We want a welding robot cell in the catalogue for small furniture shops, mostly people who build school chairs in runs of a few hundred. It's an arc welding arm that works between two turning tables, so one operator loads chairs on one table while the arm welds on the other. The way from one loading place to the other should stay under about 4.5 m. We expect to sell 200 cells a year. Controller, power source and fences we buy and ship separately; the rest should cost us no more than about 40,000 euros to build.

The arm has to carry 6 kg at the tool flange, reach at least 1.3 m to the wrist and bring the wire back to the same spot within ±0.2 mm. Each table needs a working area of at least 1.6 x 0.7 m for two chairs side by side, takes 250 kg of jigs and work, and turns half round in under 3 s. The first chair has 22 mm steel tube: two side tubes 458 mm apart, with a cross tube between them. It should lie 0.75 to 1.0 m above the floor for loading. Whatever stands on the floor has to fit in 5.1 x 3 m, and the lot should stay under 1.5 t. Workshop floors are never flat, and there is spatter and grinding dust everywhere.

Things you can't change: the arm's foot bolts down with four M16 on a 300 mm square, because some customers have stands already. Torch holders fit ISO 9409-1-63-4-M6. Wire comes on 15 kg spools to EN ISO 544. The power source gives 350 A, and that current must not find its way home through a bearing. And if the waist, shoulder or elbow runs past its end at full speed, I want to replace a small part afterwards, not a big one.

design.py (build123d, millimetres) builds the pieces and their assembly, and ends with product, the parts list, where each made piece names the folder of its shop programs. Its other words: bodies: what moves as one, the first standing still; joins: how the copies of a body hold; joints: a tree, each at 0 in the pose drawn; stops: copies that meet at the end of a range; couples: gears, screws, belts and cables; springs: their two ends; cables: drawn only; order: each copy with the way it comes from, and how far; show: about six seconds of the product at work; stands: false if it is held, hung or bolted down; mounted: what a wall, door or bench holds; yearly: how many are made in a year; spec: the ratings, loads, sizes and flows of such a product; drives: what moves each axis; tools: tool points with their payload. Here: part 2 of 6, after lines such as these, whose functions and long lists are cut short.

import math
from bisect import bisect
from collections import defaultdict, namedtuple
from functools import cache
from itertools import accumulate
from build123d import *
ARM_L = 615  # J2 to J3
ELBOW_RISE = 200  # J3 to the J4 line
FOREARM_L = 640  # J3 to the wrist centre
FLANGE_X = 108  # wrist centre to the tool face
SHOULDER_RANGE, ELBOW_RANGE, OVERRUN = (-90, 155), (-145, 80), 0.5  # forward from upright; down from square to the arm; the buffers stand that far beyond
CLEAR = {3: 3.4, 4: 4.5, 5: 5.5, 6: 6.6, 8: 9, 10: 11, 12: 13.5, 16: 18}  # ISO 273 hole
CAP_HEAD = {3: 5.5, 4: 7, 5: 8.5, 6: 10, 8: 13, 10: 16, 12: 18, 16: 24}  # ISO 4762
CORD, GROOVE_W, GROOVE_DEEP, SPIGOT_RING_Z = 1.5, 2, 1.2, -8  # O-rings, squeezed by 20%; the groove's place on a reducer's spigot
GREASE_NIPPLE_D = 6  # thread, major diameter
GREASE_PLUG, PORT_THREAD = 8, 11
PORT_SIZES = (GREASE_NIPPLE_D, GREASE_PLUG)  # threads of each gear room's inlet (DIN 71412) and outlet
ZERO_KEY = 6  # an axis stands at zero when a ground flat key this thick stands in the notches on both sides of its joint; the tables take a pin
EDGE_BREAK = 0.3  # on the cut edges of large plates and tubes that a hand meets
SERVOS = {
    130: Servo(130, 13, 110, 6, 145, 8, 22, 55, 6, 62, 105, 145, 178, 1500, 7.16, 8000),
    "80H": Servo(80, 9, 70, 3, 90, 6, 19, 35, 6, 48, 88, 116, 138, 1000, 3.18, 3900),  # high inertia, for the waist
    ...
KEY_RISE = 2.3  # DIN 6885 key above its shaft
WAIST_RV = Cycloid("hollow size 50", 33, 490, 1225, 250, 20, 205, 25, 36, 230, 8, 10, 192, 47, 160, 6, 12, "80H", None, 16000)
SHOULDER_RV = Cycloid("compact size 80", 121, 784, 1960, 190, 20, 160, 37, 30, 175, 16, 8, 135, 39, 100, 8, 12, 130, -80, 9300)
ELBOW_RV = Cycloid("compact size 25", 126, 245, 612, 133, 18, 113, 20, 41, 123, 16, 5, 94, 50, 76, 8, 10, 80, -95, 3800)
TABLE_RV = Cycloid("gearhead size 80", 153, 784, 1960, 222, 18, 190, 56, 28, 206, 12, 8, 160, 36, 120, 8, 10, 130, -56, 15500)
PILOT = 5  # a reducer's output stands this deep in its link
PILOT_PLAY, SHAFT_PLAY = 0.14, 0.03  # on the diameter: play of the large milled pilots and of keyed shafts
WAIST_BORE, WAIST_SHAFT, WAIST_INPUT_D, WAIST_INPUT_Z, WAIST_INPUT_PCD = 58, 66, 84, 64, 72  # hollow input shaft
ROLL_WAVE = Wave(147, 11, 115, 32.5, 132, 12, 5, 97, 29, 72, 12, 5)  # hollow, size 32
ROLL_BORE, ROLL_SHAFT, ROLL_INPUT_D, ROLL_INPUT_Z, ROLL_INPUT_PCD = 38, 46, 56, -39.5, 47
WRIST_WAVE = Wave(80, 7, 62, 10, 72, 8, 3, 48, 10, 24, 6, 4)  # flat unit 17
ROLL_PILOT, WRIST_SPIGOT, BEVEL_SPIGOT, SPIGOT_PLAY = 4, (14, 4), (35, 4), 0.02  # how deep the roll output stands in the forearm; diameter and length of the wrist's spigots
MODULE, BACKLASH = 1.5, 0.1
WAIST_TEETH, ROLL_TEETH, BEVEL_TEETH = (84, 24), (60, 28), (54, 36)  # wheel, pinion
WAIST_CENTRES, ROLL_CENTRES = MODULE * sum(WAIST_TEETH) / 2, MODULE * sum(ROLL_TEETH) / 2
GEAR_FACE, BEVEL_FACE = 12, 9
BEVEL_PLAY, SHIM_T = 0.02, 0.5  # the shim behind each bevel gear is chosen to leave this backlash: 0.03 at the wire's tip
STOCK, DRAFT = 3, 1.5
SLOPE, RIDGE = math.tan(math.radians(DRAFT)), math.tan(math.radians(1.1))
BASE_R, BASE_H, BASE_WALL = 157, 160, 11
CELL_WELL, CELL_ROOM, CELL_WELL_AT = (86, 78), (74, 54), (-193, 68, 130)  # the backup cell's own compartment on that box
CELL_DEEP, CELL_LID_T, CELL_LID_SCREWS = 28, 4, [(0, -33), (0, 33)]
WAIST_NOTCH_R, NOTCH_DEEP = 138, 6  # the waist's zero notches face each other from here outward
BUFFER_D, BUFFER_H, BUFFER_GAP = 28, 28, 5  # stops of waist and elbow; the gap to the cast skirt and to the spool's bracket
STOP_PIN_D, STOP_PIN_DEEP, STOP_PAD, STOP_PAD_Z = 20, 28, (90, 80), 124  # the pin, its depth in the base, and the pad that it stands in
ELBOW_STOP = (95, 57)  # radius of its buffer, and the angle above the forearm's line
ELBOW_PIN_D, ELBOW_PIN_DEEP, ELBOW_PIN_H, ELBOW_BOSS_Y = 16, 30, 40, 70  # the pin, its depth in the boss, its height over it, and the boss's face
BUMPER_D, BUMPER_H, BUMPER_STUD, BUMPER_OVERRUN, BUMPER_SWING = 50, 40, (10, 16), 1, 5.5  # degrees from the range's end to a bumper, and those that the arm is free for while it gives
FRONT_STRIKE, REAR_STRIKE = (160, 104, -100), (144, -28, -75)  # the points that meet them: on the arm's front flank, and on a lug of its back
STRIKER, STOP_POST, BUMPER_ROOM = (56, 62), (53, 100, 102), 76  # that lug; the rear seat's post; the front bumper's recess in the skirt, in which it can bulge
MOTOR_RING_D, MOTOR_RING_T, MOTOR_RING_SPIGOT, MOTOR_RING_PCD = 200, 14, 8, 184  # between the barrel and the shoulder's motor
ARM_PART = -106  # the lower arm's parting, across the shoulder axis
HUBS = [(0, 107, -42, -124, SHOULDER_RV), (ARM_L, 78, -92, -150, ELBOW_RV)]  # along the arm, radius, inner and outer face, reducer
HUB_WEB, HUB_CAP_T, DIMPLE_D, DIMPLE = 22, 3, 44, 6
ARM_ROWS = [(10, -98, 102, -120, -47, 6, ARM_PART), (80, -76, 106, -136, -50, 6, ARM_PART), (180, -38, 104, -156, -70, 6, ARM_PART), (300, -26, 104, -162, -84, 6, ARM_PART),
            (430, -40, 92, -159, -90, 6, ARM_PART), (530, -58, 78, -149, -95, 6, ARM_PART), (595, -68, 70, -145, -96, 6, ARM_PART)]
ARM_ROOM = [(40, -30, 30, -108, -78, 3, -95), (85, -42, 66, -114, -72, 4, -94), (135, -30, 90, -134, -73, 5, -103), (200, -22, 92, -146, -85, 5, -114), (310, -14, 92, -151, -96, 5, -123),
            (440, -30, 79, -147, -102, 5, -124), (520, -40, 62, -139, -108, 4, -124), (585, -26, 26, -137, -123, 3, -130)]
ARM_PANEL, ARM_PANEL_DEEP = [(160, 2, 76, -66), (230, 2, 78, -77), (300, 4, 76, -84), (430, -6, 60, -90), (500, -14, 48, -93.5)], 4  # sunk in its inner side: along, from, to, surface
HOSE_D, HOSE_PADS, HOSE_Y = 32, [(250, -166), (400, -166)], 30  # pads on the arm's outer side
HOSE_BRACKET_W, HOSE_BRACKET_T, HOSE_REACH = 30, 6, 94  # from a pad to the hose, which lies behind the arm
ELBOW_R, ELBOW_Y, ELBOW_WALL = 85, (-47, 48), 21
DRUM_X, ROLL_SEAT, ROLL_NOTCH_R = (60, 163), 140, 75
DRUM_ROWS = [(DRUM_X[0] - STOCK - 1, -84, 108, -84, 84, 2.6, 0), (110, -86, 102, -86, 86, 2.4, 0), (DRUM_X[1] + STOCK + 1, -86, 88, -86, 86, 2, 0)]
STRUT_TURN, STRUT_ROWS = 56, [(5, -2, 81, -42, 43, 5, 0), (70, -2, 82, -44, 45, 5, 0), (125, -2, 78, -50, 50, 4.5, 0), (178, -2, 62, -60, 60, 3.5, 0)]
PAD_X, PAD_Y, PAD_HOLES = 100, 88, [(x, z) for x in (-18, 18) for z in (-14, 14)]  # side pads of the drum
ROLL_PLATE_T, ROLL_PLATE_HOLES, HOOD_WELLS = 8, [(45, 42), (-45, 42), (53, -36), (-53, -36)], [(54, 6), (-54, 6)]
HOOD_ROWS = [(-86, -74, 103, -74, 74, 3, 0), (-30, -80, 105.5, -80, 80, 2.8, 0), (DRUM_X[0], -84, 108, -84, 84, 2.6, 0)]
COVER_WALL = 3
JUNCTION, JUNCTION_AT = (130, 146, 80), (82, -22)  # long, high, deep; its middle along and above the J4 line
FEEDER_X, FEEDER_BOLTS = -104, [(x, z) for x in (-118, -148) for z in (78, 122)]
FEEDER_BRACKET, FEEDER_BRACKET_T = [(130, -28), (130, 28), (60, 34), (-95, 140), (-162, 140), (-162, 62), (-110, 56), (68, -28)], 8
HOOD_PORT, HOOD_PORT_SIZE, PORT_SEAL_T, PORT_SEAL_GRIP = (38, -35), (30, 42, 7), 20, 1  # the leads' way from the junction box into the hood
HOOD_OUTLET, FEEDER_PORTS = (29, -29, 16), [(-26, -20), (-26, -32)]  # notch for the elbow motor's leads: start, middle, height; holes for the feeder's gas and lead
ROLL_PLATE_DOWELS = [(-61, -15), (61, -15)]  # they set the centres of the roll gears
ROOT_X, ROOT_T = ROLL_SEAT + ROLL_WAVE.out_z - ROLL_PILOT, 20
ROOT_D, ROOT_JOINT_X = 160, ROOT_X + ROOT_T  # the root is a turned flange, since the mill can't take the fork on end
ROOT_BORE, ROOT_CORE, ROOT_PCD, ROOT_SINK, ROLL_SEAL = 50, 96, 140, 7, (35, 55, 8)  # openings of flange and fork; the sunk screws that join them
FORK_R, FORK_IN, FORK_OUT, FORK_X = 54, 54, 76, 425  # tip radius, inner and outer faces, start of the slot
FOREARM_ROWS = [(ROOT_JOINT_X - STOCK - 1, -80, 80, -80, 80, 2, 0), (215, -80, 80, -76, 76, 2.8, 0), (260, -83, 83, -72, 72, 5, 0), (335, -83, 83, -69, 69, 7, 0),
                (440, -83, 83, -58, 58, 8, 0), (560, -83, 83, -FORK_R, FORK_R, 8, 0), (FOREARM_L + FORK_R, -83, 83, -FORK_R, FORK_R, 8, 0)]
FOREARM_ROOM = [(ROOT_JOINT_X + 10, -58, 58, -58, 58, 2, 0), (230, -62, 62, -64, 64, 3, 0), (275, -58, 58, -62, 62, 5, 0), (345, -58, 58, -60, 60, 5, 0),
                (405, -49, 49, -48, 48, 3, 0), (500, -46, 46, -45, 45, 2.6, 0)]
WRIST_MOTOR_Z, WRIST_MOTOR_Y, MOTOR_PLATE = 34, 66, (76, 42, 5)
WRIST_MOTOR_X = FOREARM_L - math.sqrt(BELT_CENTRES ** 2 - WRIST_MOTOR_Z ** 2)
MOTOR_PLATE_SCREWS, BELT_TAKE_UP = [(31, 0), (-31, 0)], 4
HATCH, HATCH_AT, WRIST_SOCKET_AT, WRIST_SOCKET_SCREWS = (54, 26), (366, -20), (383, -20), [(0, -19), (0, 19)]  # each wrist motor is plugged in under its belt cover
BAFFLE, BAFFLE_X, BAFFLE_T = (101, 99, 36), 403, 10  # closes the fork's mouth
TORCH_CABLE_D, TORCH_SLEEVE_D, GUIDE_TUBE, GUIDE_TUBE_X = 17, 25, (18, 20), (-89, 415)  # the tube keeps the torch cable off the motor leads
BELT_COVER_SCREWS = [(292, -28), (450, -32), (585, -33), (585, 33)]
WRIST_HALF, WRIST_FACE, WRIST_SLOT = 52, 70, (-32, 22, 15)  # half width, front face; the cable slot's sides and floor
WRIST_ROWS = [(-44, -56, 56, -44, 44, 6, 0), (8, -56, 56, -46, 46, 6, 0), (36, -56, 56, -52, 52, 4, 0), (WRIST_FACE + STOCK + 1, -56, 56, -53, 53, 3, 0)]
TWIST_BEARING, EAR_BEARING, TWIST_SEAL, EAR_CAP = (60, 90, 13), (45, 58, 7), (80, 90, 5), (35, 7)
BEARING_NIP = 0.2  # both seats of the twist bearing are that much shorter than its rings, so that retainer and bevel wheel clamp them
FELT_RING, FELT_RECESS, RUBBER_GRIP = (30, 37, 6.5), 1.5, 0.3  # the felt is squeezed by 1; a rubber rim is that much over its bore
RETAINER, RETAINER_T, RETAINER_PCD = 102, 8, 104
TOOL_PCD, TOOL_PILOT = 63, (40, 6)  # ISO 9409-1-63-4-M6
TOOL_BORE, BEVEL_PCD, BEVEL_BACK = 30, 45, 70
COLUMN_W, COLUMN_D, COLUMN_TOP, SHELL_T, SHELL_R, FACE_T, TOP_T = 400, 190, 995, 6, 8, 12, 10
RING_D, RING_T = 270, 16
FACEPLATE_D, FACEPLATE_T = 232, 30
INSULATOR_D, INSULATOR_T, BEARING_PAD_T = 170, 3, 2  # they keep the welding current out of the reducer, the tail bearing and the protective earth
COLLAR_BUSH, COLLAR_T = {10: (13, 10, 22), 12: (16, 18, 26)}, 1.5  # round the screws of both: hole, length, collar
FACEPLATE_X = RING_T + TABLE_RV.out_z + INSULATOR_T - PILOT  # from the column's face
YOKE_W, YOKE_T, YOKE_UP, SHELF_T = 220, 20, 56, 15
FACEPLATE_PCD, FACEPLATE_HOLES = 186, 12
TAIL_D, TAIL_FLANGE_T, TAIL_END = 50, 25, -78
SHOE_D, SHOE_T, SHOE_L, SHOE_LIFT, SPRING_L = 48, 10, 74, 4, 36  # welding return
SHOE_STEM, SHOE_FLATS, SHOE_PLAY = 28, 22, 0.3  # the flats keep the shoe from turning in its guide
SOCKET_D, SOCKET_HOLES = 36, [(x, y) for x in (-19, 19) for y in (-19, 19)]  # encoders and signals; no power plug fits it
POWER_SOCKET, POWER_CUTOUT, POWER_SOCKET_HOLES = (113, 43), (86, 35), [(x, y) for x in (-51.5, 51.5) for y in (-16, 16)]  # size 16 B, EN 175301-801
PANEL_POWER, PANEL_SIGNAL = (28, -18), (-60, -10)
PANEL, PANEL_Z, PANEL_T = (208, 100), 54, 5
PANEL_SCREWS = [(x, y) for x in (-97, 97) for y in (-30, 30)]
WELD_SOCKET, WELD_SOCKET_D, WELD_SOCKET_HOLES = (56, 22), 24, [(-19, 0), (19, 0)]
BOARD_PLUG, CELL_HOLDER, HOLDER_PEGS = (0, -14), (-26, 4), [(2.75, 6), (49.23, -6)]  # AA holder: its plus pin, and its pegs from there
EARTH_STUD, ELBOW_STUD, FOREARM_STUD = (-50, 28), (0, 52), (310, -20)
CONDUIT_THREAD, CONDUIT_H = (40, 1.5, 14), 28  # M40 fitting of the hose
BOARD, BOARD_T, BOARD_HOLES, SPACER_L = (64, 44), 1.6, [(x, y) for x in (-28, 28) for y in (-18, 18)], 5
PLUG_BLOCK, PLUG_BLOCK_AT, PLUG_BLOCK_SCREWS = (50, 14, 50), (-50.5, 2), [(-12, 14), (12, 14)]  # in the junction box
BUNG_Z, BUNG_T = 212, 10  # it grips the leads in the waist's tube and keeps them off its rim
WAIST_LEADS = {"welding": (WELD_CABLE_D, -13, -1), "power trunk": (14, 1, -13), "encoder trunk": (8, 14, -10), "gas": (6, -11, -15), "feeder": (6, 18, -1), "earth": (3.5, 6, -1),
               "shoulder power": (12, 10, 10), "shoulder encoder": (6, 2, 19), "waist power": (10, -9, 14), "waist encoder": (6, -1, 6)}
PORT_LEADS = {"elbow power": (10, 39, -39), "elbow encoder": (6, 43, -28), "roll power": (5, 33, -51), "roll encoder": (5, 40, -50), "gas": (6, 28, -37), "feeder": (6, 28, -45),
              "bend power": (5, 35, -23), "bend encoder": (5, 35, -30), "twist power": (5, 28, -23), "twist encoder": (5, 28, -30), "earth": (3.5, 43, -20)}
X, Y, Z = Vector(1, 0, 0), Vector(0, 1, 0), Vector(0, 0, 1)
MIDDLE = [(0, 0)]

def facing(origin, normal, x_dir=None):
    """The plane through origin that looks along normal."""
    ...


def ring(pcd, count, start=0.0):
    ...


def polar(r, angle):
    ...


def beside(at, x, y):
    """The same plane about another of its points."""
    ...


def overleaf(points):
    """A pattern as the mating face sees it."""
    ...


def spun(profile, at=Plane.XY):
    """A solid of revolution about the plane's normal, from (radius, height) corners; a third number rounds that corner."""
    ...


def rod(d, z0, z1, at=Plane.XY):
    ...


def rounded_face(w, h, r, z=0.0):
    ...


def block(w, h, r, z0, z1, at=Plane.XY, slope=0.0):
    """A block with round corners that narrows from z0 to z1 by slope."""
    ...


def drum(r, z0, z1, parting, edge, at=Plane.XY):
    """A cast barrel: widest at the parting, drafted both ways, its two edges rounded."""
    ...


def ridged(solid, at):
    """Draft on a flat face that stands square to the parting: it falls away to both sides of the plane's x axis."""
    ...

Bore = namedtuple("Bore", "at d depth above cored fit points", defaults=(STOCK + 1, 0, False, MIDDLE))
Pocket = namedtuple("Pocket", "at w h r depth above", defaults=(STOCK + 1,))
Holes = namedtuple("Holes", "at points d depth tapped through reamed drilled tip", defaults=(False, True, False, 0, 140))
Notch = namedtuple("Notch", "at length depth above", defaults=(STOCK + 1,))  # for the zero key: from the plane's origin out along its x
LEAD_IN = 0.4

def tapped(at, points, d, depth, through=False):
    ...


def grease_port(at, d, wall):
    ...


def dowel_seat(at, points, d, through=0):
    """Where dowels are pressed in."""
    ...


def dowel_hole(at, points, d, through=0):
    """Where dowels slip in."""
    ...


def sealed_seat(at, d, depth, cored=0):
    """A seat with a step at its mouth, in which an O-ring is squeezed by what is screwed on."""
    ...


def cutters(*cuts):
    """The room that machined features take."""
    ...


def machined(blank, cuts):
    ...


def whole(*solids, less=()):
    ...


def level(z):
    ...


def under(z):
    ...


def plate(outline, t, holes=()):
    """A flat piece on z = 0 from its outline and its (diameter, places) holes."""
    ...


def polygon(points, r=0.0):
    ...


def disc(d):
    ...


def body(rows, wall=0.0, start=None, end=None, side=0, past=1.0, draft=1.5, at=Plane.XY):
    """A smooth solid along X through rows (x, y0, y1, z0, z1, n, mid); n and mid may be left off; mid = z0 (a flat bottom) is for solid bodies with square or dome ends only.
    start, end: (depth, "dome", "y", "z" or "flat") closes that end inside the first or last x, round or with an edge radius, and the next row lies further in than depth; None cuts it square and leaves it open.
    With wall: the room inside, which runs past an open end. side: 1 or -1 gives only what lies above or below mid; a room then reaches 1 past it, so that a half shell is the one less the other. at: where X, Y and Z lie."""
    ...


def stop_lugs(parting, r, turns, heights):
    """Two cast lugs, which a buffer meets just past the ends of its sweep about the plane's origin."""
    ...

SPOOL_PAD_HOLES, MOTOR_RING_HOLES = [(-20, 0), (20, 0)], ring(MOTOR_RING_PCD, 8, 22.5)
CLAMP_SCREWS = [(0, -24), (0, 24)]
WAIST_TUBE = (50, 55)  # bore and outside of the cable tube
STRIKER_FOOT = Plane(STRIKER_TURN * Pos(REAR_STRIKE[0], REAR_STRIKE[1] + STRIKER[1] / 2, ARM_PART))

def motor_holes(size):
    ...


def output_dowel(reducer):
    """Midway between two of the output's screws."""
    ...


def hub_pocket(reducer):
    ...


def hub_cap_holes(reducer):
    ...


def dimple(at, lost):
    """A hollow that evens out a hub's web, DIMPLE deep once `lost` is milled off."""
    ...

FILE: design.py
def lower_arm_skin():
    with BuildPart() as skin:
        add(body(ARM_ROWS))
        add(body([(x, y0, y1, z - ARM_PANEL_DEEP, z + 16, 4, z + 6) for x, y0, y1, z in ARM_PANEL], start=(30, "dome"), end=(30, "dome")), mode=Mode.SUBTRACT)
        for height in (REAR_STRIKE[2] + BUMPER_D / 2 + 2 - ARM_PART, -12):  # the lug that meets the rear bumper
            add(block(*STRIKER, 6, 0, height, STRIKER_FOOT, SLOPE))
        add(stop_lugs(facing((ARM_L, 0, ARM_PART), Z), ELBOW_STOP[0], [90 - ELBOW_STOP[1] + fold for fold in ELBOW_RANGE], (10, -18)))
        for x, r, inner, outer, _ in HUBS:
            add(drum(r, outer - STOCK, inner + STOCK, ARM_PART, (13, 2), facing((x, 0, 0), Z)))
            add(dimple(facing((x, 0, inner + STOCK), -Z), PILOT + STOCK), mode=Mode.SUBTRACT)
        for x, z in HOSE_PADS:
            add(block(32, 74, 10, -18, STOCK, facing((x, HOSE_Y, z), -Z), SLOPE))
    return skin.part


def lower_arm_rooms():
    with BuildPart() as room:
        add(body(ARM_ROOM))
        for x, _, inner, outer, reducer in HUBS:
            add(rod(hub_pocket(reducer) - 2 * STOCK, outer - STOCK, inner - PILOT - HUB_WEB - STOCK, facing((x, 0, 0), Z)))
            add(dimple(facing((x, 0, inner - PILOT - HUB_WEB - STOCK), Z), STOCK))
    return [room.part]


def hub_cuts(x, r, inner, outer, reducer):
    inside, outside, pocket = facing((x, 0, inner), Z), facing((x, 0, outer), -Z), hub_pocket(reducer)
    side = 1 if reducer is SHOULDER_RV else -1
    return [Bore(inside, 2 * r + 6, 0, cored=DIMPLE_D - 2), Bore(inside, reducer.out, PILOT, 0, DIMPLE_D - 6, True),
            Holes(inside.offset(-PILOT), ring(reducer.out_pcd, reducer.out_count), CLEAR[reducer.out_screw], HUB_WEB + STOCK),
            dowel_seat(inside.offset(-PILOT), overleaf(output_dowel(reducer)), 8), Notch(facing((x, side * (r - 4), inner), Z, Y * side), 8, NOTCH_DEEP),
            Bore(outside, pocket + 31, 0, 14, pocket - 8), Bore(outside, pocket, inner - PILOT - HUB_WEB - outer, 0, DIMPLE_D - 6),
            tapped(outside, hub_cap_holes(reducer), 4, 10)]


HUB_TOOLING = ring(22, 4)  # they hold the casting on the fixture plate
LOWER_ARM_HOLES = [Holes(facing((x, 0, inner - PILOT - DIMPLE), Z), HUB_TOOLING, CLEAR[6], HUB_WEB - 2 * DIMPLE) for x, _, inner, _, _ in HUBS]
LOWER_ARM_CUTS = [cut for hub in HUBS for cut in hub_cuts(*hub)]
for x, z in HOSE_PADS:
    LOWER_ARM_CUTS += [Bore(facing((x, HOSE_Y, z), -Z), 90, 0), tapped(facing((x, HOSE_Y, z), -Z), CLAMP_SCREWS, 5, 8)]


def make_lower_arm():
    return machined(lower_arm_skin().cut(*lower_arm_rooms()), LOWER_ARM_HOLES + LOWER_ARM_CUTS)


ELBOW_AXIS = facing((0, 0, 0), Y)
ROLL_LINE = Plane((0, 0, ELBOW_RISE), X, Y)
STRUT = Plane((0, 0, 0), (math.cos(math.radians(STRUT_TURN)), 0, math.sin(math.radians(STRUT_TURN))), Y)
ELBOW_FACE, ELBOW_MOTOR_FACE = facing((0, ELBOW_Y[0], 0), -Y), ELBOW_AXIS.offset(ELBOW_Y[1])
ROLL_FACE, DRUM_BACK = facing((ROLL_SEAT, 0, ELBOW_RISE), X), facing((DRUM_X[0], 0, ELBOW_RISE), -X, -Y)
LEFT_PAD, RIGHT_PAD = facing((PAD_X, PAD_Y, ELBOW_RISE), Y), facing((PAD_X, -PAD_Y, ELBOW_RISE), -Y)
ELBOW_BUFFER_SEAT = beside(facing((0, -ELBOW_BOSS_Y, 0), -Y), *polar(*ELBOW_STOP))
ELBOW_PORTS, ROLL_PORTS = [beside(ELBOW_MOTOR_FACE, 0, z) for z in (-48, 48)], [LEFT_PAD, facing((PAD_X - 20, 0, ELBOW_RISE + 85.5), Z)]


def elbow_housing_skin():
    with BuildPart() as skin:
        back, front = (facing((row[0] - way.X * 0.1, 0, 0), way, Z) for row, way in ((DRUM_ROWS[0], -X), (DRUM_ROWS[-1], X)))
        add(ridged(ridged(body(DRUM_ROWS, at=ROLL_LINE), back), front))
        add(body(STRUT_ROWS, at=STRUT))
        add(drum(ELBOW_R, ELBOW_Y[0] - STOCK, ELBOW_Y[1] + STOCK, 0, (6, 10), ELBOW_AXIS))
        add(drum(21, -ELBOW_BOSS_Y - 16, STOCK, -ELBOW_BOSS_Y, (10, 2), ELBOW_BUFFER_SEAT))
        for pad in (LEFT_PAD, RIGHT_PAD):
            add(block(62, 52, 10, -14, STOCK, pad, SLOPE))
    return skin.part


def elbow_housing_rooms():
    case, motor, wall = ELBOW_RV.body / 2 - STOCK, SERVOS[80].pilot / 2 - STOCK, ELBOW_Y[1] - ELBOW_WALL
    front, back = ELBOW_Y[0] - STOCK, ELBOW_Y[1] + STOCK
    with BuildPart() as barrel:
        add(spun([(0, front), (case, front), (case, wall, 6), (motor, wall), (motor, back), (0, back)], ELBOW_AXIS))
        add(body([(10, 14, 50, -20, 22, 3, 0), (70, 14, 68, -24, 26, 4, 0), (142, 24, 62, -38, 38, 3, 0)], end=(12, "flat"), at=STRUT))
    flange, case, length = ROLL_WAVE.flange / 2 - 2, ROLL_WAVE.body / 2 - 5, ROLL_SEAT - DRUM_X[0] + STOCK + 1
    mouth = DRUM_X[1] + STOCK + 1 - ROLL_SEAT
    with BuildPart() as gears:
        add(spun([(0, -length), (case, -length), (case, STOCK), (flange, STOCK), (flange, mouth), (0, mouth)], ROLL_FACE))
        add(spun([(0, STOCK + 1), (27, STOCK + 1), (27, -30, 6), (0, -30)], DRUM_BACK.moved(Pos(0, -ROLL_CENTRES, 0))))
    return [barrel.part, gears.part]


ELBOW_HOUSING_HOLES = [grease_port(ROLL_PORTS[1], GREASE_PLUG, 34)]
ELBOW_HOUSING_CUTS = [
    Bore(ELBOW_BUFFER_SEAT, 44, 0),
    Bore(ELBOW_BUFFER_SEAT, ELBOW_PIN_D, ELBOW_PIN_DEEP, fit=True),
    Bore(ELBOW_FACE, ELBOW_RV.flange + 3, 0, cored=ELBOW_RV.body - 8),
    Notch(facing((11 - ELBOW_R, ELBOW_Y[0], 0), -Y, -X), 16, NOTCH_DEEP),
    Bore(ELBOW_FACE, ELBOW_RV.body, ELBOW_RV.below + 2, 0, ELBOW_RV.body - 8, True),
    tapped(ELBOW_FACE, ring(ELBOW_RV.pcd, ELBOW_RV.count), ELBOW_RV.screw, 14),
    Bore(ELBOW_MOTOR_FACE, 2 * ELBOW_R - 4, 0, cored=SERVOS[80].pilot - 8),
    *sealed_seat(ELBOW_MOTOR_FACE, SERVOS[80].pilot, 5, SERVOS[80].pilot - 8),
    tapped(ELBOW_MOTOR_FACE, motor_holes(80), 6, 13),
    *[grease_port(at, d, ELBOW_WALL + 2) for at, d in zip(ELBOW_PORTS, PORT_SIZES)],
    Bore(ROLL_FACE.offset(DRUM_X[1] - ROLL_SEAT), 184, 0, cored=ROLL_WAVE.flange - 6),
    Bore(ROLL_FACE, ROLL_WAVE.flange + 3, 0, DRUM_X[1] - ROLL_SEAT, ROLL_WAVE.body - 12),
    Bore(ROLL_FACE, ROLL_WAVE.body, ROLL_WAVE.below + 2, 0, ROLL_WAVE.body - 12, True),
    tapped(ROLL_FACE, ring(ROLL_WAVE.pcd, ROLL_WAVE.count), ROLL_WAVE.screw, 12),
    Notch(facing((DRUM_X[1], 0, ELBOW_RISE + ROLL_NOTCH_R), X, Z), 16, NOTCH_DEEP),
    Pocket(beside(DRUM_BACK, 0, -12), 180, 200, 76, 0, 32),  # the hood passes the buffer's boss
    tapped(DRUM_BACK, ROLL_PLATE_HOLES, 6, 14),
    *[cut for pad in (LEFT_PAD, RIGHT_PAD) for cut in (Bore(pad, 84, 0), tapped(pad, PAD_HOLES, 6, 13))],
    dowel_seat(DRUM_BACK, ROLL_PLATE_DOWELS, 6),
    grease_port(ROLL_PORTS[0], GREASE_NIPPLE_D, 36),
]


def make_elbow_housing():
    return machined(elbow_housing_skin().cut(*elbow_housing_rooms()), ELBOW_HOUSING_CUTS + ELBOW_HOUSING_HOLES)


ROOT_JOINT, ROOT_SCREWS, ROOT_DOWELS = facing((ROOT_JOINT_X, 0, 0), -X), ring(ROOT_PCD, 8, 22.5), ring(ROOT_PCD, 2)
FORK_SIDES = [Plane((0, 0, 0), X, -Y), Plane((0, 0, 0), X, Y)]  # right, left: the left is the right turned half round the forearm
WAVE_SEAT_Y = WRIST_HALF + WRIST_WAVE.out_z
MOTOR_HOLES_40 = ring(SERVOS[40].pcd, 2, 45)


def side_plane(side, x, z, y):
    """A plane on one side of the fork, x along it, z above its middle and y out from it."""
    return Plane(side.location * Pos(x, z, y))


def forearm_skin():
    skin = ridged(body(FOREARM_ROWS, end=(FORK_R, "y")), ROOT_JOINT.offset(STOCK + 0.9))
    for side in FORK_SIDES:
        skin = ridged(skin, side_plane(side, FORK_X, 0, FORK_OUT + STOCK + 1.5))
    return skin


def fork_slot():
    """Cored, and drafted both ways from the parting."""
    with BuildPart() as slot:
        for way in (Z, -Z):
            add(block(300, 2 * FORK_IN + 3, 44, 0, 80, facing((FORK_X + 150, 0, 0), way), SLOPE))
    return slot.part


def forearm_rooms():
    with BuildPart() as room:
        add(body(FOREARM_ROOM))
        add(fork_slot())
        add(rod(ROOT_CORE, -12, STOCK + 1, ROOT_JOINT))
    return [room.part]


def tine_seat(side):
    return Bore(side_plane(side, FOREARM_L, 0, WAVE_SEAT_Y), WRIST_WAVE.body, WAVE_SEAT_Y - FORK_IN + 1, 0, 0, True)


def fork_cuts(side):
    face, axis = side_plane(side, 0, 0, FORK_OUT), side_plane(side, FOREARM_L, 0, WAVE_SEAT_Y)
    motor = side_plane(side, WRIST_MOTOR_X, WRIST_MOTOR_Z, WRIST_MOTOR_Y)
    return [Pocket(side_plane(side, 480, 0, FORK_OUT), 452, 152, 30, 0, 6),
            Bore(axis, WRIST_WAVE.flange + 2, 0, FORK_OUT - WAVE_SEAT_Y), tine_seat(side),
            tapped(axis, ring(WRIST_WAVE.pcd, WRIST_WAVE.count), WRIST_WAVE.screw, WAVE_SEAT_Y - FORK_IN, True),
            Pocket(motor, MOTOR_PLATE[0] + BELT_TAKE_UP, MOTOR_PLATE[1] + 2, 6.5, 0, FORK_OUT - WRIST_MOTOR_Y), Pocket(motor, 53, 43, 4.5, 22, 0),
            tapped(motor, MOTOR_PLATE_SCREWS, 4, 12, True), tapped(face, BELT_COVER_SCREWS, 4, 9),
            Pocket(beside(face, *HATCH_AT), *HATCH, 4.5, 32, 0), tapped(beside(face, *WRIST_SOCKET_AT), WRIST_SOCKET_SCREWS, 4, 10)]


RIGHT_FACE = FORK_SIDES[0].offset(FORK_OUT)
ROOT_FACING = Bore(ROOT_JOINT, ROOT_D + 8, 0)
FOREARM_HOLES = [tapped(ROOT_JOINT, ROOT_SCREWS, 6, 15), dowel_seat(ROOT_JOINT, ROOT_DOWELS, 6)._replace(depth=7, drilled=7, tip=118)]
FOREARM_CUTS = [
    ROOT_FACING,
    *[cut for side in FORK_SIDES for cut in fork_cuts(side)],
    tapped(RIGHT_FACE, [FOREARM_STUD], 5, 10),
    Notch(beside(RIGHT_FACE, FOREARM_L + FORK_R - 1, 0), 6, FORK_OUT - WRIST_HALF),
]


def make_forearm():
    return machined(forearm_skin().cut(*forearm_rooms()), FOREARM_CUTS + FOREARM_HOLES)


SEAL_SEAT_R, SEAL_STEP, SEAL_FLOOR = ROLL_SEAL[1] / 2, ROLL_PILOT + GROOVE_DEEP, ROLL_PILOT + 2 + ROLL_SEAL[2]
ROOT_FLANGE_PROFILE = [(ROLL_WAVE.out / 2 + LEAD_IN, 0), (ROOT_D / 2 - 0.5, 0), (ROOT_D / 2, 0.5), (ROOT_D / 2, ROOT_T), (ROOT_BORE / 2, ROOT_T), (ROOT_BORE / 2, SEAL_FLOOR),
                       (SEAL_SEAT_R, SEAL_FLOOR), (SEAL_SEAT_R, SEAL_STEP + LEAD_IN), (SEAL_SEAT_R + LEAD_IN, SEAL_STEP), (SEAL_SEAT_R + GROOVE_W, SEAL_STEP),
                       (SEAL_SEAT_R + GROOVE_W, ROLL_PILOT), (ROLL_WAVE.out / 2, ROLL_PILOT), (ROLL_WAVE.out / 2, LEAD_IN)]
ROOT_FLANGE_CUTS = [Holes(under(ROLL_PILOT), ring(ROLL_WAVE.out_pcd, ROLL_WAVE.out_count), CLEAR[ROLL_WAVE.out_screw], ROOT_T - ROLL_PILOT),
                    dowel_seat(under(ROLL_PILOT), overleaf(output_dowel(ROLL_WAVE)), 6), dowel_hole(under(0), ROOT_DOWELS, 6, ROOT_T),
                    Bore(under(0), CAP_HEAD[6] + 1, ROOT_SINK, 0, points=ROOT_SCREWS), Holes(under(ROOT_SINK), ROOT_SCREWS, CLEAR[6], ROOT_T - ROOT_SINK),
                    Notch(facing((0, ROLL_NOTCH_R, 0), -Z, Y), 10, NOTCH_DEEP)]


def make_root_flange():
    return machined(spun(ROOT_FLANGE_PROFILE), ROOT_FLANGE_CUTS)


WRIST_FRONT = facing((WRIST_FACE, 0, 0), X)
LEFT_EAR, RIGHT_EAR = facing((0, WRIST_HALF, 0), Y), facing((0, -WRIST_HALF, 0), -Y)
EAR_T, EAR_WAY, BEVEL_ROOM = 18, 34, (86, 20)  # the right ear under its screws, and the bore that leads to them; diameter and floor of the ring gear's room
RETAINER_HOLES, EAR_TURN = ring(RETAINER_PCD, 4, 45), 30
EAR_HOLES = ring(WRIST_WAVE.out_pcd, WRIST_WAVE.out_count, EAR_TURN)
WRIST_DOWEL_PCD = 34  # two dowels carry the torque of each wrist reducer
WRIST_DOWELS, BEVEL_DOWEL = ring(WRIST_DOWEL_PCD, 2, -EAR_TURN), ring(BEVEL_PCD, 1, 30)


def wrist_body_skin():
    right, left, floor = WRIST_SLOT
    with BuildPart() as skin:
        add(ridged(body(WRIST_ROWS, start=(44, "y"), draft=2.5), WRIST_FRONT.offset(STOCK + 0.9)))
        with BuildPart(mode=Mode.SUBTRACT):  # slot for the torch cable
            for way in (Z, -Z):
                add(block(120, left - right, 8, 0, 60, facing((floor - 60, (left + right) / 2, 0), way), -SLOPE))
    return skin.part


def wrist_body_rooms():
    return [rod(BEVEL_ROOM[0] - 2 * STOCK, BEVEL_ROOM[1] + STOCK - WRIST_FACE, STOCK + 1, WRIST_FRONT)]


SPIGOT_MOUTH = Bore(RIGHT_EAR, WRIST_SPIGOT[0], WRIST_SPIGOT[1], 0, WRIST_SPIGOT[0], True)
WRIST_BODY_CUTS = [
    Pocket(WRIST_FRONT.offset(-BEARING_NIP), 124, 120, 12, 0, STOCK + 2),
    Bore(WRIST_FRONT.offset(-BEARING_NIP), TWIST_BEARING[1], TWIST_BEARING[2] - BEARING_NIP, 0, BEVEL_ROOM[0] - 8, True),
    Bore(WRIST_FRONT.offset(-TWIST_BEARING[2]), BEVEL_ROOM[0], WRIST_FACE - TWIST_BEARING[2] - BEVEL_ROOM[1], 0),
    Bore(WRIST_FRONT.offset(BEVEL_ROOM[1] - WRIST_FACE), FELT_RING[1], FELT_RECESS, 0),
    Bore(WRIST_FRONT.offset(BEVEL_ROOM[1] - FELT_RECESS - WRIST_FACE), TOOL_BORE, 5.5, 0),
    tapped(WRIST_FRONT.offset(-BEARING_NIP), RETAINER_HOLES, 4, 10),
    *[Pocket(ear.moved(Pos(14, 0, 0)), 140, 124, 12, 0) for ear in (LEFT_EAR, RIGHT_EAR)],
    Bore(LEFT_EAR, EAR_BEARING[1] + SPIGOT_PLAY, 22, 0, 0, True),  # the bearing slides in and floats; the bend reducer locates the wrist
    Bore(LEFT_EAR.offset(-22), *EAR_CAP, 0, 0, True),
    Bore(LEFT_EAR.offset(-22 - EAR_CAP[1]), EAR_WAY, 2 * WRIST_HALF - EAR_T - 22 - EAR_CAP[1], 0),
    Holes(LEFT_EAR.offset(EAR_T - 2 * WRIST_HALF), MIDDLE, WRIST_SPIGOT[0], EAR_T + STOCK + 1, reamed=True),  # the spigot's seat, in line with the bearing's
    SPIGOT_MOUTH,
    Holes(RIGHT_EAR, EAR_HOLES, CLEAR[WRIST_WAVE.out_screw], EAR_T),
    dowel_hole(RIGHT_EAR, ring(WRIST_DOWEL_PCD, 2), 4),
    Notch(beside(RIGHT_EAR, FORK_R - 1, 0), 25, 2),
]


def make_wrist_body():
    return machined(wrist_body_skin().cut(*wrist_body_rooms()), WRIST_BODY_CUTS)


# ================================================================ gears and turned pieces
def involute_half(teeth, radius, thinned=BACKLASH):
    """Half the angle that a tooth takes at that radius."""
    pressure = math.radians(20)
    at = math.acos(min(1, MODULE * teeth / 2 * math.cos(pressure) / radius))
    return (math.pi / 2 - thinned / MODULE) / teeth + math.tan(pressure) - pressure - math.tan(at) + at


def tip_radius(teeth):
    return MODULE * (teeth / 2 + 1)


def tooth_gaps(teeth, z0, z1):
    """All that the hob takes out of the blank; a tooth stands on +x."""
    root, top = MODULE * (teeth / 2 - 1.25), tip_radius(teeth) + 0.2
    radii = [root + 0.3 + (top - root - 0.3) * k / 5 for k in range(6)]

    def spot(r, angle):
        return Vector(r * math.cos(angle), r * math.sin(angle), z0)

    pitch, foot = 2 * math.pi / teeth, involute_half(teeth, radii[0]) + 0.25 / root
    near, far = [spot(r, involute_half(teeth, r)) for r in radii], [spot(r, pitch - involute_half(teeth, r)) for r in radii]
    floor = [near[0], spot(root, foot), spot(root, pitch - foot), far[0]]
    outline = Wire([Edge.make_spline(near), Edge.make_line(near[-1], far[-1]), Edge.make_spline(far), *Wire.make_polygon(floor, close=False).edges()])
    gap = Solid.extrude(Face(outline), Z * (z1 - z0))
    return [gap.moved(Rot(0, 0, 360 * k / teeth)) for k in range(teeth)]


# Turned outlines: (radius, height), up the outside from the lowest corner of the bore and back down the inside.
RECESS = 2  # a wheel's centring on its reducer's input
WAIST_GEAR_PROFILE = [(WAIST_INPUT_D / 2 + 0.5, -RECESS), (tip_radius(WAIST_TEETH[0]), -RECESS), (tip_radius(WAIST_TEETH[0]), GEAR_FACE), (WAIST_BORE / 2, GEAR_FACE),
                      (WAIST_BORE / 2, 0), (WAIST_INPUT_D / 2, 0), (WAIST_INPUT_D / 2, 0.5 - RECESS)]
ROLL_GEAR_L = 30.5
ROLL_GEAR_PROFILE = [(ROLL_INPUT_D / 2 + 0.5, -RECESS), (32, -RECESS), (32, ROLL_GEAR_L - GEAR_FACE), (tip_radius(ROLL_TEETH[0]), ROLL_GEAR_L - GEAR_FACE),
                     (tip_radius(ROLL_TEETH[0]), ROLL_GEAR_L), (ROLL_BORE / 2, ROLL_GEAR_L), (ROLL_BORE / 2, 0), (ROLL_INPUT_D / 2, 0), (ROLL_INPUT_D / 2, 0.5 - RECESS)]
WAIST_GEAR_CUTS = [Holes(level(GEAR_FACE), ring(WAIST_INPUT_PCD, 6), CLEAR[4], GEAR_FACE)]
ROLL_GEAR_CUTS = [Holes(level(ROLL_GEAR_L), ring(ROLL_INPUT_PCD, 6), CLEAR[4], ROLL_GEAR_L)]
Pinion = namedtuple("Pinion", "teeth motor hub start teeth_from end")  # heights from the motor's face
WAIST_PINION, ROLL_PINION = Pinion(WAIST_TEETH[1], WAIST_RV.motor, 31, 4, 22, 36), Pinion(ROLL_TEETH[1], 60, 30, 5, 17, 30)
KEYWAY = KEY_RISE + 0.3


def wheel(profile, teeth, z0, z1, cuts):
    with BuildPart() as gear:
        add(spun(profile))
        add(tooth_gaps(teeth, z0, z1), mode=Mode.SUBTRACT)
        add(cutters(*cuts), mode=Mode.SUBTRACT)
    return gear.part


def make_waist_gear():
    return wheel(WAIST_GEAR_PROFILE, WAIST_TEETH[0], -RECESS, GEAR_FACE, WAIST_GEAR_CUTS)


def make_roll_gear():
    return wheel(ROLL_GEAR_PROFILE, ROLL_TEETH[0], ROLL_GEAR_L - GEAR_FACE, ROLL_GEAR_L, ROLL_GEAR_CUTS)


def pinion_profile(p):
    bore, tip = SERVOS[p.motor].shaft / 2, tip_radius(p.teeth)
    return [(bore + 0.5, p.start), (p.hub / 2, p.start), (p.hub / 2, p.teeth_from), (tip, p.teeth_from), (tip, p.end), (bore, p.end), (bore, p.start + 0.5)]


def key_bar(servo, rise, z0, z1, play=0.0):
    reach = servo.shaft / 2 + rise
    return Solid.make_box(reach, servo.key - play, z1 - z0, Plane((0, (play - servo.key) / 2, z0)))


def set_screw_seat(p, radius):
    return facing((0, radius, (p.start + p.teeth_from) / 2), Y)


def pinion_cuts(p):
    return [tapped(set_screw_seat(p, p.hub / 2), MIDDLE, 5, (p.hub - SERVOS[p.motor].shaft) / 2 + 1, True)]


def pinion(p):
    with BuildPart() as gear:
        add(spun(pinion_profile(p)))
        add(tooth_gaps(p.teeth, p.teeth_from, p.end), mode=Mode.SUBTRACT)
        add(key_bar(SERVOS[p.motor], KEYWAY, p.start, p.end), mode=Mode.SUBTRACT)  # DIN 6885 keyway
        add(cutters(*pinion_cuts(p)), mode=Mode.SUBTRACT)
    return gear.part


def make_waist_pinion():
    return pinion(WAIST_PINION)


def make_roll_pinion():
    return pinion(ROLL_PINION)

BEARING_X = WRIST_FACE - TWIST_BEARING[2]
SPINDLE_END, SPINDLE_SHOULDER, SPINDLE_RECESS_X = BEARING_X + BEARING_NIP, 72, BEARING_X + BEVEL_SPIGOT[1]  # the shoulder bears on the inner ring only
TOOL_HOLES, TOOL_DOWEL = ring(TOOL_PCD, 4, 45), ring(TOOL_PCD, 1)
TWIST_SPINDLE_PROFILE = [(BEVEL_SPIGOT[0] / 2 + 0.5, SPINDLE_END), (TWIST_BEARING[0] / 2 - 0.5, SPINDLE_END), (TWIST_BEARING[0] / 2, SPINDLE_END + 0.5), (TWIST_BEARING[0] / 2, WRIST_FACE),
                         (SPINDLE_SHOULDER / 2, WRIST_FACE), (SPINDLE_SHOULDER / 2, WRIST_FACE + 1), (TWIST_SEAL[0] / 2, WRIST_FACE + 1), (TWIST_SEAL[0] / 2, FLANGE_X - 2),
                         (TWIST_SEAL[0] / 2 - 1, FLANGE_X), (TOOL_PILOT[0] / 2 + 0.5, FLANGE_X), (TOOL_PILOT[0] / 2, FLANGE_X - 0.5), (TOOL_PILOT[0] / 2, FLANGE_X - TOOL_PILOT[1]),
                         (TOOL_BORE / 2, FLANGE_X - TOOL_PILOT[1]), (TOOL_BORE / 2, SPINDLE_RECESS_X), (BEVEL_SPIGOT[0] / 2, SPINDLE_RECESS_X), (BEVEL_SPIGOT[0] / 2, SPINDLE_END + 0.5)]
TWIST_SPINDLE_CUTS = [tapped(under(SPINDLE_END), ring(BEVEL_PCD, 6), 4, 10), dowel_seat(under(SPINDLE_END), overleaf(BEVEL_DOWEL), 4),
                      tapped(level(FLANGE_X), TOOL_HOLES, 6, 12), dowel_seat(level(FLANGE_X), TOOL_DOWEL, 6)]


def make_twist_spindle():
    return machined(spun(TWIST_SPINDLE_PROFILE), TWIST_SPINDLE_CUTS)


SHOULDER_PORTS = [facing((0, y, MOTOR_RING_T), Z) for y in (-72, 72)]
RING_SPIGOT_R, RING_SEAT_R = (SHOULDER_RV.body - PILOT_PLAY) / 2, SERVOS[130].pilot / 2
MOTOR_RING_PROFILE = [(RING_SEAT_R, -MOTOR_RING_SPIGOT), (RING_SPIGOT_R - 0.5, -MOTOR_RING_SPIGOT), (RING_SPIGOT_R, 0.5 - MOTOR_RING_SPIGOT), (RING_SPIGOT_R, 0), (MOTOR_RING_D / 2, 0),
                      (MOTOR_RING_D / 2, MOTOR_RING_T - 1), (MOTOR_RING_D / 2 - 1, MOTOR_RING_T), (RING_SEAT_R + GROOVE_W, MOTOR_RING_T),
                      (RING_SEAT_R + GROOVE_W, MOTOR_RING_T - GROOVE_DEEP), (RING_SEAT_R, MOTOR_RING_T - GROOVE_DEEP)]
MOTOR_RING_CUTS = [Holes(level(MOTOR_RING_T), MOTOR_RING_HOLES, CLEAR[8], MOTOR_RING_T), tapped(level(MOTOR_RING_T), motor_holes(130), 8, 14),
                   *[grease_port(at, d, MOTOR_RING_T + MOTOR_RING_SPIGOT) for at, d in zip(SHOULDER_PORTS, PORT_SIZES)]]


def make_motor_ring():
    return machined(spun(MOTOR_RING_PROFILE), MOTOR_RING_CUTS)


TABLE_CASE_HOLES, TABLE_OUT_HOLES = ring(TABLE_RV.pcd, TABLE_RV.count), ring(TABLE_RV.out_pcd, TABLE_RV.out_count)
DRIVE_RING_PROFILE = [(TABLE_RV.body / 2, 0), (RING_D / 2, 0), (RING_D / 2, RING_T - 1), (RING_D / 2 - 1, RING_T), (TABLE_RV.body / 2 + 1, RING_T), (TABLE_RV.body / 2, RING_T - 1)]
DRIVE_RING_CUTS = [Holes(level(RING_T), TABLE_CASE_HOLES, CLEAR[TABLE_RV.screw], RING_T), dowel_hole(level(RING_T), [(0, FACEPLATE_D / 2)], ZERO_KEY, RING_T)]


def make_drive_ring():
    return machined(spun(DRIVE_RING_PROFILE), DRIVE_RING_CUTS)


INSULATOR_R = (INSULATOR_D - PILOT_PLAY) / 2
INSULATOR_PROFILE = [(TABLE_RV.out / 2 + 0.5, -PILOT), (INSULATOR_R, -PILOT), (INSULATOR_R, INSULATOR_T - 0.5), (INSULATOR_R - 0.5, INSULATOR_T), (30, INSULATOR_T), (30, 0),
                     (TABLE_RV.out / 2, 0), (TABLE_RV.out / 2, 0.5 - PILOT)]
INSULATOR_CUTS = [Holes(level(INSULATOR_T), TABLE_OUT_HOLES, CLEAR[TABLE_RV.out_screw], INSULATOR_T)]


def make_drive_insulator():
    return machined(spun(INSULATOR_PROFILE), INSULATOR_CUTS)


FACEPLATE_PROFILE = [(INSULATOR_D / 2 + 1, 0), (FACEPLATE_D / 2 - EDGE_BREAK, 0), (FACEPLATE_D / 2, EDGE_BREAK), (FACEPLATE_D / 2, FACEPLATE_T - 1), (FACEPLATE_D / 2 - 1, FACEPLATE_T),
                     (30, FACEPLATE_T), (30, PILOT), (INSULATOR_D / 2, PILOT), (INSULATOR_D / 2, 1)]
FACEPLATE_SINK = FACEPLATE_T - PILOT - COLLAR_BUSH[10][1] - 0.5
FACEPLATE_THREADS, YOKE_DOWELS = ring(FACEPLATE_PCD, FACEPLATE_HOLES, 15), ring(FACEPLATE_PCD, 2)
YOKE_BOLTS = [(y, z) for y, z in FACEPLATE_THREADS if abs(z) < YOKE_UP - 20]
FACEPLATE_CUTS = [Holes(level(FACEPLATE_T), TABLE_OUT_HOLES, COLLAR_BUSH[10][0], FACEPLATE_T - PILOT), Bore(level(FACEPLATE_T), COLLAR_BUSH[10][2] + 2, FACEPLATE_SINK, 0, points=TABLE_OUT_HOLES),
                  tapped(level(FACEPLATE_T), FACEPLATE_THREADS, 12, FACEPLATE_T, True), dowel_seat(level(FACEPLATE_T), YOKE_DOWELS, 10),
                  Notch(facing((0, FACEPLATE_D / 2, FACEPLATE_T), Z, Y), 5, FACEPLATE_T + 0.5)]


def make_faceplate():
    return machined(spun(FACEPLATE_PROFILE), FACEPLATE_CUTS)


TAIL_FACE, TAIL_COLLAR, TAIL_PILOT = FACEPLATE_X + PILOT, (62, -FACE_T - BEARING_PAD_T - 3), INSULATOR_D - PILOT_PLAY - 0.04
TAIL_SHAFT_PROFILE = [(0, TAIL_END), (TAIL_D / 2 - 1.5, TAIL_END), (TAIL_D / 2 - 0.01, TAIL_END + 2), (TAIL_D / 2 - 0.01, TAIL_COLLAR[1]), (TAIL_COLLAR[0] / 2, TAIL_COLLAR[1]),
                      (TAIL_COLLAR[0] / 2, TAIL_FACE - TAIL_FLANGE_T), (TAIL_PILOT / 2, TAIL_FACE - TAIL_FLANGE_T), (TAIL_PILOT / 2, TAIL_FACE - 1),
                      (INSULATOR_D / 2 - 1, TAIL_FACE), (0, TAIL_FACE)]
TAIL_SHAFT_CUTS = [tapped(level(TAIL_FACE), TABLE_OUT_HOLES, TABLE_RV.out_screw, TAIL_FLANGE_T, True)]


def make_tail_shaft():
    return machined(spun(TAIL_SHAFT_PROFILE), TAIL_SHAFT_CUTS)


SHOE_SHOULDER = SHOE_T + SPRING_L - SHOE_LIFT  # where the flats begin; it ends the lift
EARTH_SHOE_PROFILE = [(0, 0), (SHOE_D / 2, 0), (SHOE_D / 2, SHOE_T), (SHOE_STEM / 2, SHOE_T), (SHOE_STEM / 2, SHOE_L - 0.5), (SHOE_STEM / 2 - 0.5, SHOE_L), (0, SHOE_L)]
EARTH_SHOE_CUTS = [*[Pocket(facing((0, side * (SHOE_FLATS / 2 + 10), SHOE_L), Z), 40, 20, 8.5, SHOE_L - SHOE_SHOULDER, 0) for side in (-1, 1)], tapped(level(SHOE_L), MIDDLE, 10, 22)]
SPRING_WIRE, SPRING_D, SPRING_COILS, SPRING_FREE = 5, 40, 3, 43  # presses with 350 N


def make_earth_shoe():
    return machined(spun(EARTH_SHOE_PROFILE), EARTH_SHOE_CUTS)


def make_earth_spring():
    return tube_piece(SPRING_D - 2 * SPRING_WIRE, SPRING_D, SPRING_L)


# ================================================================ small pieces of the arm
def tube_piece(bore, d, length):
    with BuildPart() as tube:
        with BuildSketch():
            Circle(d / 2)
            Circle(bore / 2, mode=Mode.SUBTRACT)
        extrude(amount=length)
    return tube.part


WAIST_TUBE_L, ROLL_TUBE, ROLL_TUBE_L = 144, (32, 35), 134
TUBE_SEAT, TUBE_FLANGE_D, TUBE_FLANGE_T, TUBE_SCREWS = 36, 56, 4, ring(47, 4, 45)  # a pilot centres the roll tube in the motor plate, and a flange holds it square


def cable_tube_profile(bore, d, length):
    """Each end has a lead-in for the seal."""
    return [(bore / 2, 0), (d / 2 - 0.7, 0), (d / 2, 2), (d / 2, length - 2), (d / 2 - 0.7, length), (bore / 2, length)]


def make_waist_tube():
    return whole(spun(cable_tube_profile(*WAIST_TUBE, WAIST_TUBE_L)))


def stop_pin_profile(d, deep, high):
    r = (d - SHAFT_PLAY) / 2
    return [(0, -deep), (r - 1, -deep), (r, 1 - deep), (r, high - 1), (r - 1, high), (0, high)]


STOP_PIN_H = BASE_H + BUFFER_H - STOP_PAD_Z
STOP_PIN_PROFILE, ELBOW_PIN_PROFILE = stop_pin_profile(STOP_PIN_D, STOP_PIN_DEEP, STOP_PIN_H), stop_pin_profile(ELBOW_PIN_D, ELBOW_PIN_DEEP, ELBOW_PIN_H)


def make_stop_pin():
    return whole(spun(STOP_PIN_PROFILE))


def make_elbow_stop_pin():
    return whole(spun(ELBOW_PIN_PROFILE))


TUBE_PILOT_R, TUBE_FLANGE_Z = (TUBE_SEAT - SHAFT_PLAY) / 2, ROLL_PLATE_T + TUBE_FLANGE_T
ROLL_TUBE_PROFILE = [(ROLL_TUBE[0] / 2, 0), (TUBE_PILOT_R - 0.5, 0), (TUBE_PILOT_R, 0.5), (TUBE_PILOT_R, ROLL_PLATE_T), (TUBE_FLANGE_D / 2, ROLL_PLATE_T), (TUBE_FLANGE_D / 2, TUBE_FLANGE_Z),
                     (ROLL_TUBE[1] / 2, TUBE_FLANGE_Z), *cable_tube_profile(*ROLL_TUBE, ROLL_TUBE_L)[3:]]
ROLL_TUBE_CUTS = [tapped(level(TUBE_FLANGE_Z), TUBE_SCREWS, 4, TUBE_FLANGE_T, True)]


def make_roll_tube():
    return machined(spun(ROLL_TUBE_PROFILE), ROLL_TUBE_CUTS)


def make_cable_bung():
    return plate(disc(WAIST_TUBE[0] + 2 * RUBBER_GRIP), BUNG_T, [(d, [(x, y)]) for d, x, y in WAIST_LEADS.values()])


def make_port_seal():
    w, h, r = HOOD_PORT_SIZE
    return plate(rounded_face(w + 2 * PORT_SEAL_GRIP, h + 2 * PORT_SEAL_GRIP, r + PORT_SEAL_GRIP).moved(Pos(*HOOD_PORT)), PORT_SEAL_T, [(d, [(x, z)]) for d, x, z in PORT_LEADS.values()])


def make_fork_baffle():
    return plate(rounded_face(*BAFFLE), BAFFLE_T, [(GUIDE_TUBE[1] - 1, MIDDLE)])


def around(places, pattern):
    return [(x + u, y + v) for x, y in places for u, v in pattern]


def make_connector_panel():
    outline = rounded_face(*PANEL, 6) - rounded_face(*POWER_CUTOUT, 2).moved(Pos(*PANEL_POWER))
    threaded = around([PANEL_SIGNAL], SOCKET_HOLES) + around([PANEL_POWER], POWER_SOCKET_HOLES) + around([WELD_SOCKET], WELD_SOCKET_HOLES)
    return plate(outline, PANEL_T, [(CLEAR[5], PANEL_SCREWS), (SOCKET_D + 1, [PANEL_SIGNAL]), (WELD_SOCKET_D + 1, [WELD_SOCKET]), (4, threaded), (5, [EARTH_STUD])])


def make_battery_lid():
    return plate(rounded_face(CELL_WELL[0] - 2, CELL_WELL[1] - 2, 9), CELL_LID_T, [(CLEAR[4], CELL_LID_SCREWS), (3, BOARD_HOLES)])


def make_battery_board():
    return plate(rounded_face(*BOARD, 2), BOARD_T, [(3.2, BOARD_HOLES), (2.6, around([CELL_HOLDER], HOLDER_PEGS))])


def hub_cap(reducer):
    return plate(disc(hub_pocket(reducer) + 28), HUB_CAP_T, [(CLEAR[4], hub_cap_holes(reducer))])


def make_shoulder_cap():
    return hub_cap(SHOULDER_RV)


def make_elbow_cap():
    return hub_cap(ELBOW_RV)


ROLL_MOTOR_HOLES = around([(0, -ROLL_CENTRES)], motor_holes(60))
ROLL_PLATE_CUTS = [Bore(level(ROLL_PLATE_T), TUBE_SEAT, ROLL_PLATE_T + 0.5, 0, TUBE_SEAT - 2, True), Holes(level(ROLL_PLATE_T), TUBE_SCREWS, CLEAR[4], ROLL_PLATE_T),
                   *sealed_seat(facing((0, -ROLL_CENTRES, ROLL_PLATE_T), Z), SERVOS[60].pilot, ROLL_PLATE_T + 0.5, SERVOS[60].pilot - 2),
                   Holes(level(ROLL_PLATE_T), ROLL_PLATE_HOLES, CLEAR[6], ROLL_PLATE_T), dowel_hole(level(ROLL_PLATE_T), ROLL_PLATE_DOWELS, 6, ROLL_PLATE_T),
                   tapped(level(ROLL_PLATE_T), ROLL_MOTOR_HOLES + HOOD_WELLS + [ELBOW_STUD], 5, ROLL_PLATE_T, True)]


def roll_plate_blank():
    outline = polygon([(-34, -100), (34, -100), (70, -34), (70, 36), (38, 70), (-38, 70), (-70, 36), (-70, -34)], 12)
    return plate(outline, ROLL_PLATE_T, [(TUBE_SEAT - 2, MIDDLE), (SERVOS[60].pilot - 2, [(0, -ROLL_CENTRES)])])


def make_roll_motor_plate():
    return machined(roll_plate_blank(), ROLL_PLATE_CUTS)


WELL_FLOOR, WELL_D, WELL_WALL, WELL_TAPER = 3, 11, 2.5, 0.018  # the hood's screw wells
WELL_ROOT_R, WELL_FOOT_R, SHUT_OFF = 1.5, 1.2, math.tan(math.radians(4))  # their inside corners; the lean of the notches, where the mould's halves shut on each other
HOOD_LINE, HOOD_BACK, HOOD_SEAT = Plane((0, 0, 0), X, Y), HOOD_ROWS[0][0], DRUM_X[0] - ROLL_PLATE_T


def hood_wells(d, floor, mouth, foot, flare):
    """Both wells from their floor back to the wall at mouth, rounded by foot at the floor and by flare into that wall."""
    r, neck, past = d / 2 + WELL_TAPER * (floor - mouth), mouth + flare / 4, mouth - flare / 2
    return [spun([(0, past), (r + 3 * flare, past), (r, neck, flare), (d / 2, floor, foot), (0, floor)], facing((0, y, z), X)) for y, z in HOOD_WELLS]


def elbow_hood_skin():
    """Built on the J4 line, with x along it and z up."""
    return body(HOOD_ROWS, start=(12, "flat"), at=HOOD_LINE).cut(*hood_wells(WELL_D, HOOD_SEAT - WELL_FLOOR, HOOD_BACK, WELL_FOOT_R, WELL_ROOT_R + WELL_WALL))


def elbow_hood_room():
    inlet, rim = (HOOD_PORT[0] - HOOD_PORT_SIZE[0] / 2 - 0.5, HOOD_PORT[1], HOOD_PORT_SIZE[1] + 1), DRUM_X[0] + 1
    with BuildPart() as room:
        add(body(HOOD_ROWS, COVER_WALL, start=(12, "flat"), at=HOOD_LINE))
        add(hood_wells(WELL_D + 2 * WELL_WALL, HOOD_SEAT, HOOD_BACK + COVER_WALL, WELL_FOOT_R + 1, WELL_ROOT_R), mode=Mode.SUBTRACT)
        add([rod(CLEAR[5], HOOD_SEAT - WELL_FLOOR - 1, HOOD_SEAT + 1, facing((0, y, z), X)) for y, z in HOOD_WELLS])
        add(rod(GUIDE_TUBE[1] + 1, HOOD_BACK - 1, HOOD_BACK + 6, facing((0, 0, 0), X)))
        add([rod(7, HOOD_BACK - 1, HOOD_BACK + 6, facing((0, y, z), X)) for y, z in FEEDER_PORTS])
        for (start, z, height), side in ((inlet, 1), (HOOD_OUTLET, -1)):  # a notch in each side for the leads
            wider = SHUT_OFF * (rim - start)
            with BuildPart():
                with BuildSketch(Plane.XZ):
                    add(polygon([(start, z - height / 2), (rim, z - height / 2 - wider), (rim, z + height / 2 + wider), (start, z + height / 2)]))
                    fillet(vertices().group_by(Axis.X)[0], 5)
                extrude(amount=side * PAD_Y)
                split(bisect_by=facing((rim, -side * (PAD_Y - 0.5), 0), Vector(-SHUT_OFF, -side, 0).normalized(), Z), keep=Keep.BOTTOM)
    return room.part


def make_elbow_hood():
    return whole(elbow_hood_skin(), less=[elbow_hood_room()])


JUNCTION_MID = (JUNCTION_AT[0] - PAD_X, JUNCTION_AT[1])
JUNCTION_SCREWS = around([JUNCTION_MID], [(x * (JUNCTION[0] / 2 - 10), y * (JUNCTION[1] / 2 - 10)) for x in (-1, 1) for y in (-1, 1)])
JUNCTION_FLOOR, JUNCTION_WALL, JUNCTION_LID_T, JUNCTION_HOSE = 5, 4, 4, (-30, -52)
GASKET_T, JUNCTION_TOP = 2, JUNCTION[2] + 1.6  # the lid squeezes its gasket by 20%
JUNCTION_CUTS = [
    Pocket(facing((*JUNCTION_MID, 0), -Z), JUNCTION[0] + 16, JUNCTION[1] + 16, 12, 0),
    Holes(under(0), PAD_HOLES, CLEAR[6], JUNCTION_FLOOR + 2),
    Pocket(facing((HOOD_PORT[0] - PAD_X, HOOD_PORT[1], 0), -Z), *HOOD_PORT_SIZE, JUNCTION_FLOOR + 3, 0),
    tapped(facing((*PLUG_BLOCK_AT, 0), -Z), overleaf(PLUG_BLOCK_SCREWS), 4, JUNCTION_FLOOR + 2, True),
    Pocket(facing((*JUNCTION_MID, JUNCTION[2]), Z), JUNCTION[0] + 16, JUNCTION[1] + 16, 12, 0),
    Pocket(facing((-24, 0, JUNCTION_FLOOR), Z), 105, 48, 11, 0),
    tapped(level(JUNCTION[2]), JUNCTION_SCREWS, 4, 10),
]


def junction_opening(wall):
    with BuildSketch(mode=Mode.PRIVATE) as opening:
        Rectangle(JUNCTION[0] - 2 * wall, JUNCTION[1] - 2 * wall)
        chamfer(vertices(), 20)  # the corners stay full for the lid's screws
        fillet(vertices(), 6)
    return opening.face()


def junction_casting():
    length, height, depth = JUNCTION
    middle, top, floor = facing((*JUNCTION_MID, 0), Z), depth + STOCK, JUNCTION_FLOOR + 2
    with BuildPart() as box:
        add(block(length, height, 10, top, -STOCK, middle, -RIDGE))
        for z, wall in ((top, JUNCTION_WALL), (floor, JUNCTION_WALL + RIDGE * (top - floor))):
            with BuildSketch(middle.offset(z)):
                add(junction_opening(wall))
        loft(ruled=True, mode=Mode.SUBTRACT)
    return box.part


def make_junction_box():
    return machined(junction_casting(), JUNCTION_CUTS)


def make_junction_lid():
    return plate(rounded_face(*JUNCTION[:2], 10).moved(Pos(*JUNCTION_MID)), JUNCTION_LID_T, [(CLEAR[4], JUNCTION_SCREWS), (CONDUIT_THREAD[0] + 0.5, [JUNCTION_HOSE])])


def make_junction_gasket():
    return plate((rounded_face(*JUNCTION[:2], 10) - junction_opening(JUNCTION_WALL + 1)).moved(Pos(*JUNCTION_MID)), GASKET_T, [(CLEAR[4], JUNCTION_SCREWS)])


def make_feeder_bracket():
    """The large hole lets a grease gun reach the roll gears' nipple."""
    return plate(polygon(FEEDER_BRACKET, 10), FEEDER_BRACKET_T, [(CLEAR[6], around([(PAD_X, 0)], PAD_HOLES) + FEEDER_BOLTS), (18, [(PAD_X, 0)])])


def make_wheel_shim():
    return plate(disc(BEVEL_BACK), SHIM_T, [(BEVEL_SPIGOT[0] + 0.5, MIDDLE), (CLEAR[4], ring(BEVEL_PCD, 6) + BEVEL_DOWEL)])


def make_pinion_shim():
    return plate(disc(WRIST_WAVE.out), SHIM_T, [(WRIST_SPIGOT[0] + 0.5, MIDDLE), (CLEAR[4], ring(WRIST_WAVE.out_pcd, WRIST_WAVE.out_count) + WRIST_DOWELS)])


CLAMP_FOOT = (20, 60)


def make_hose_bracket():
    outline = rounded_face(HOSE_BRACKET_W, HOSE_REACH + CLAMP_FOOT[1] + 6, 6).moved(Pos(0, HOSE_REACH / 2))
    return plate(outline, HOSE_BRACKET_T, [(CLEAR[5], CLAMP_SCREWS), (5, around([(0, HOSE_REACH)], CLAMP_SCREWS))])
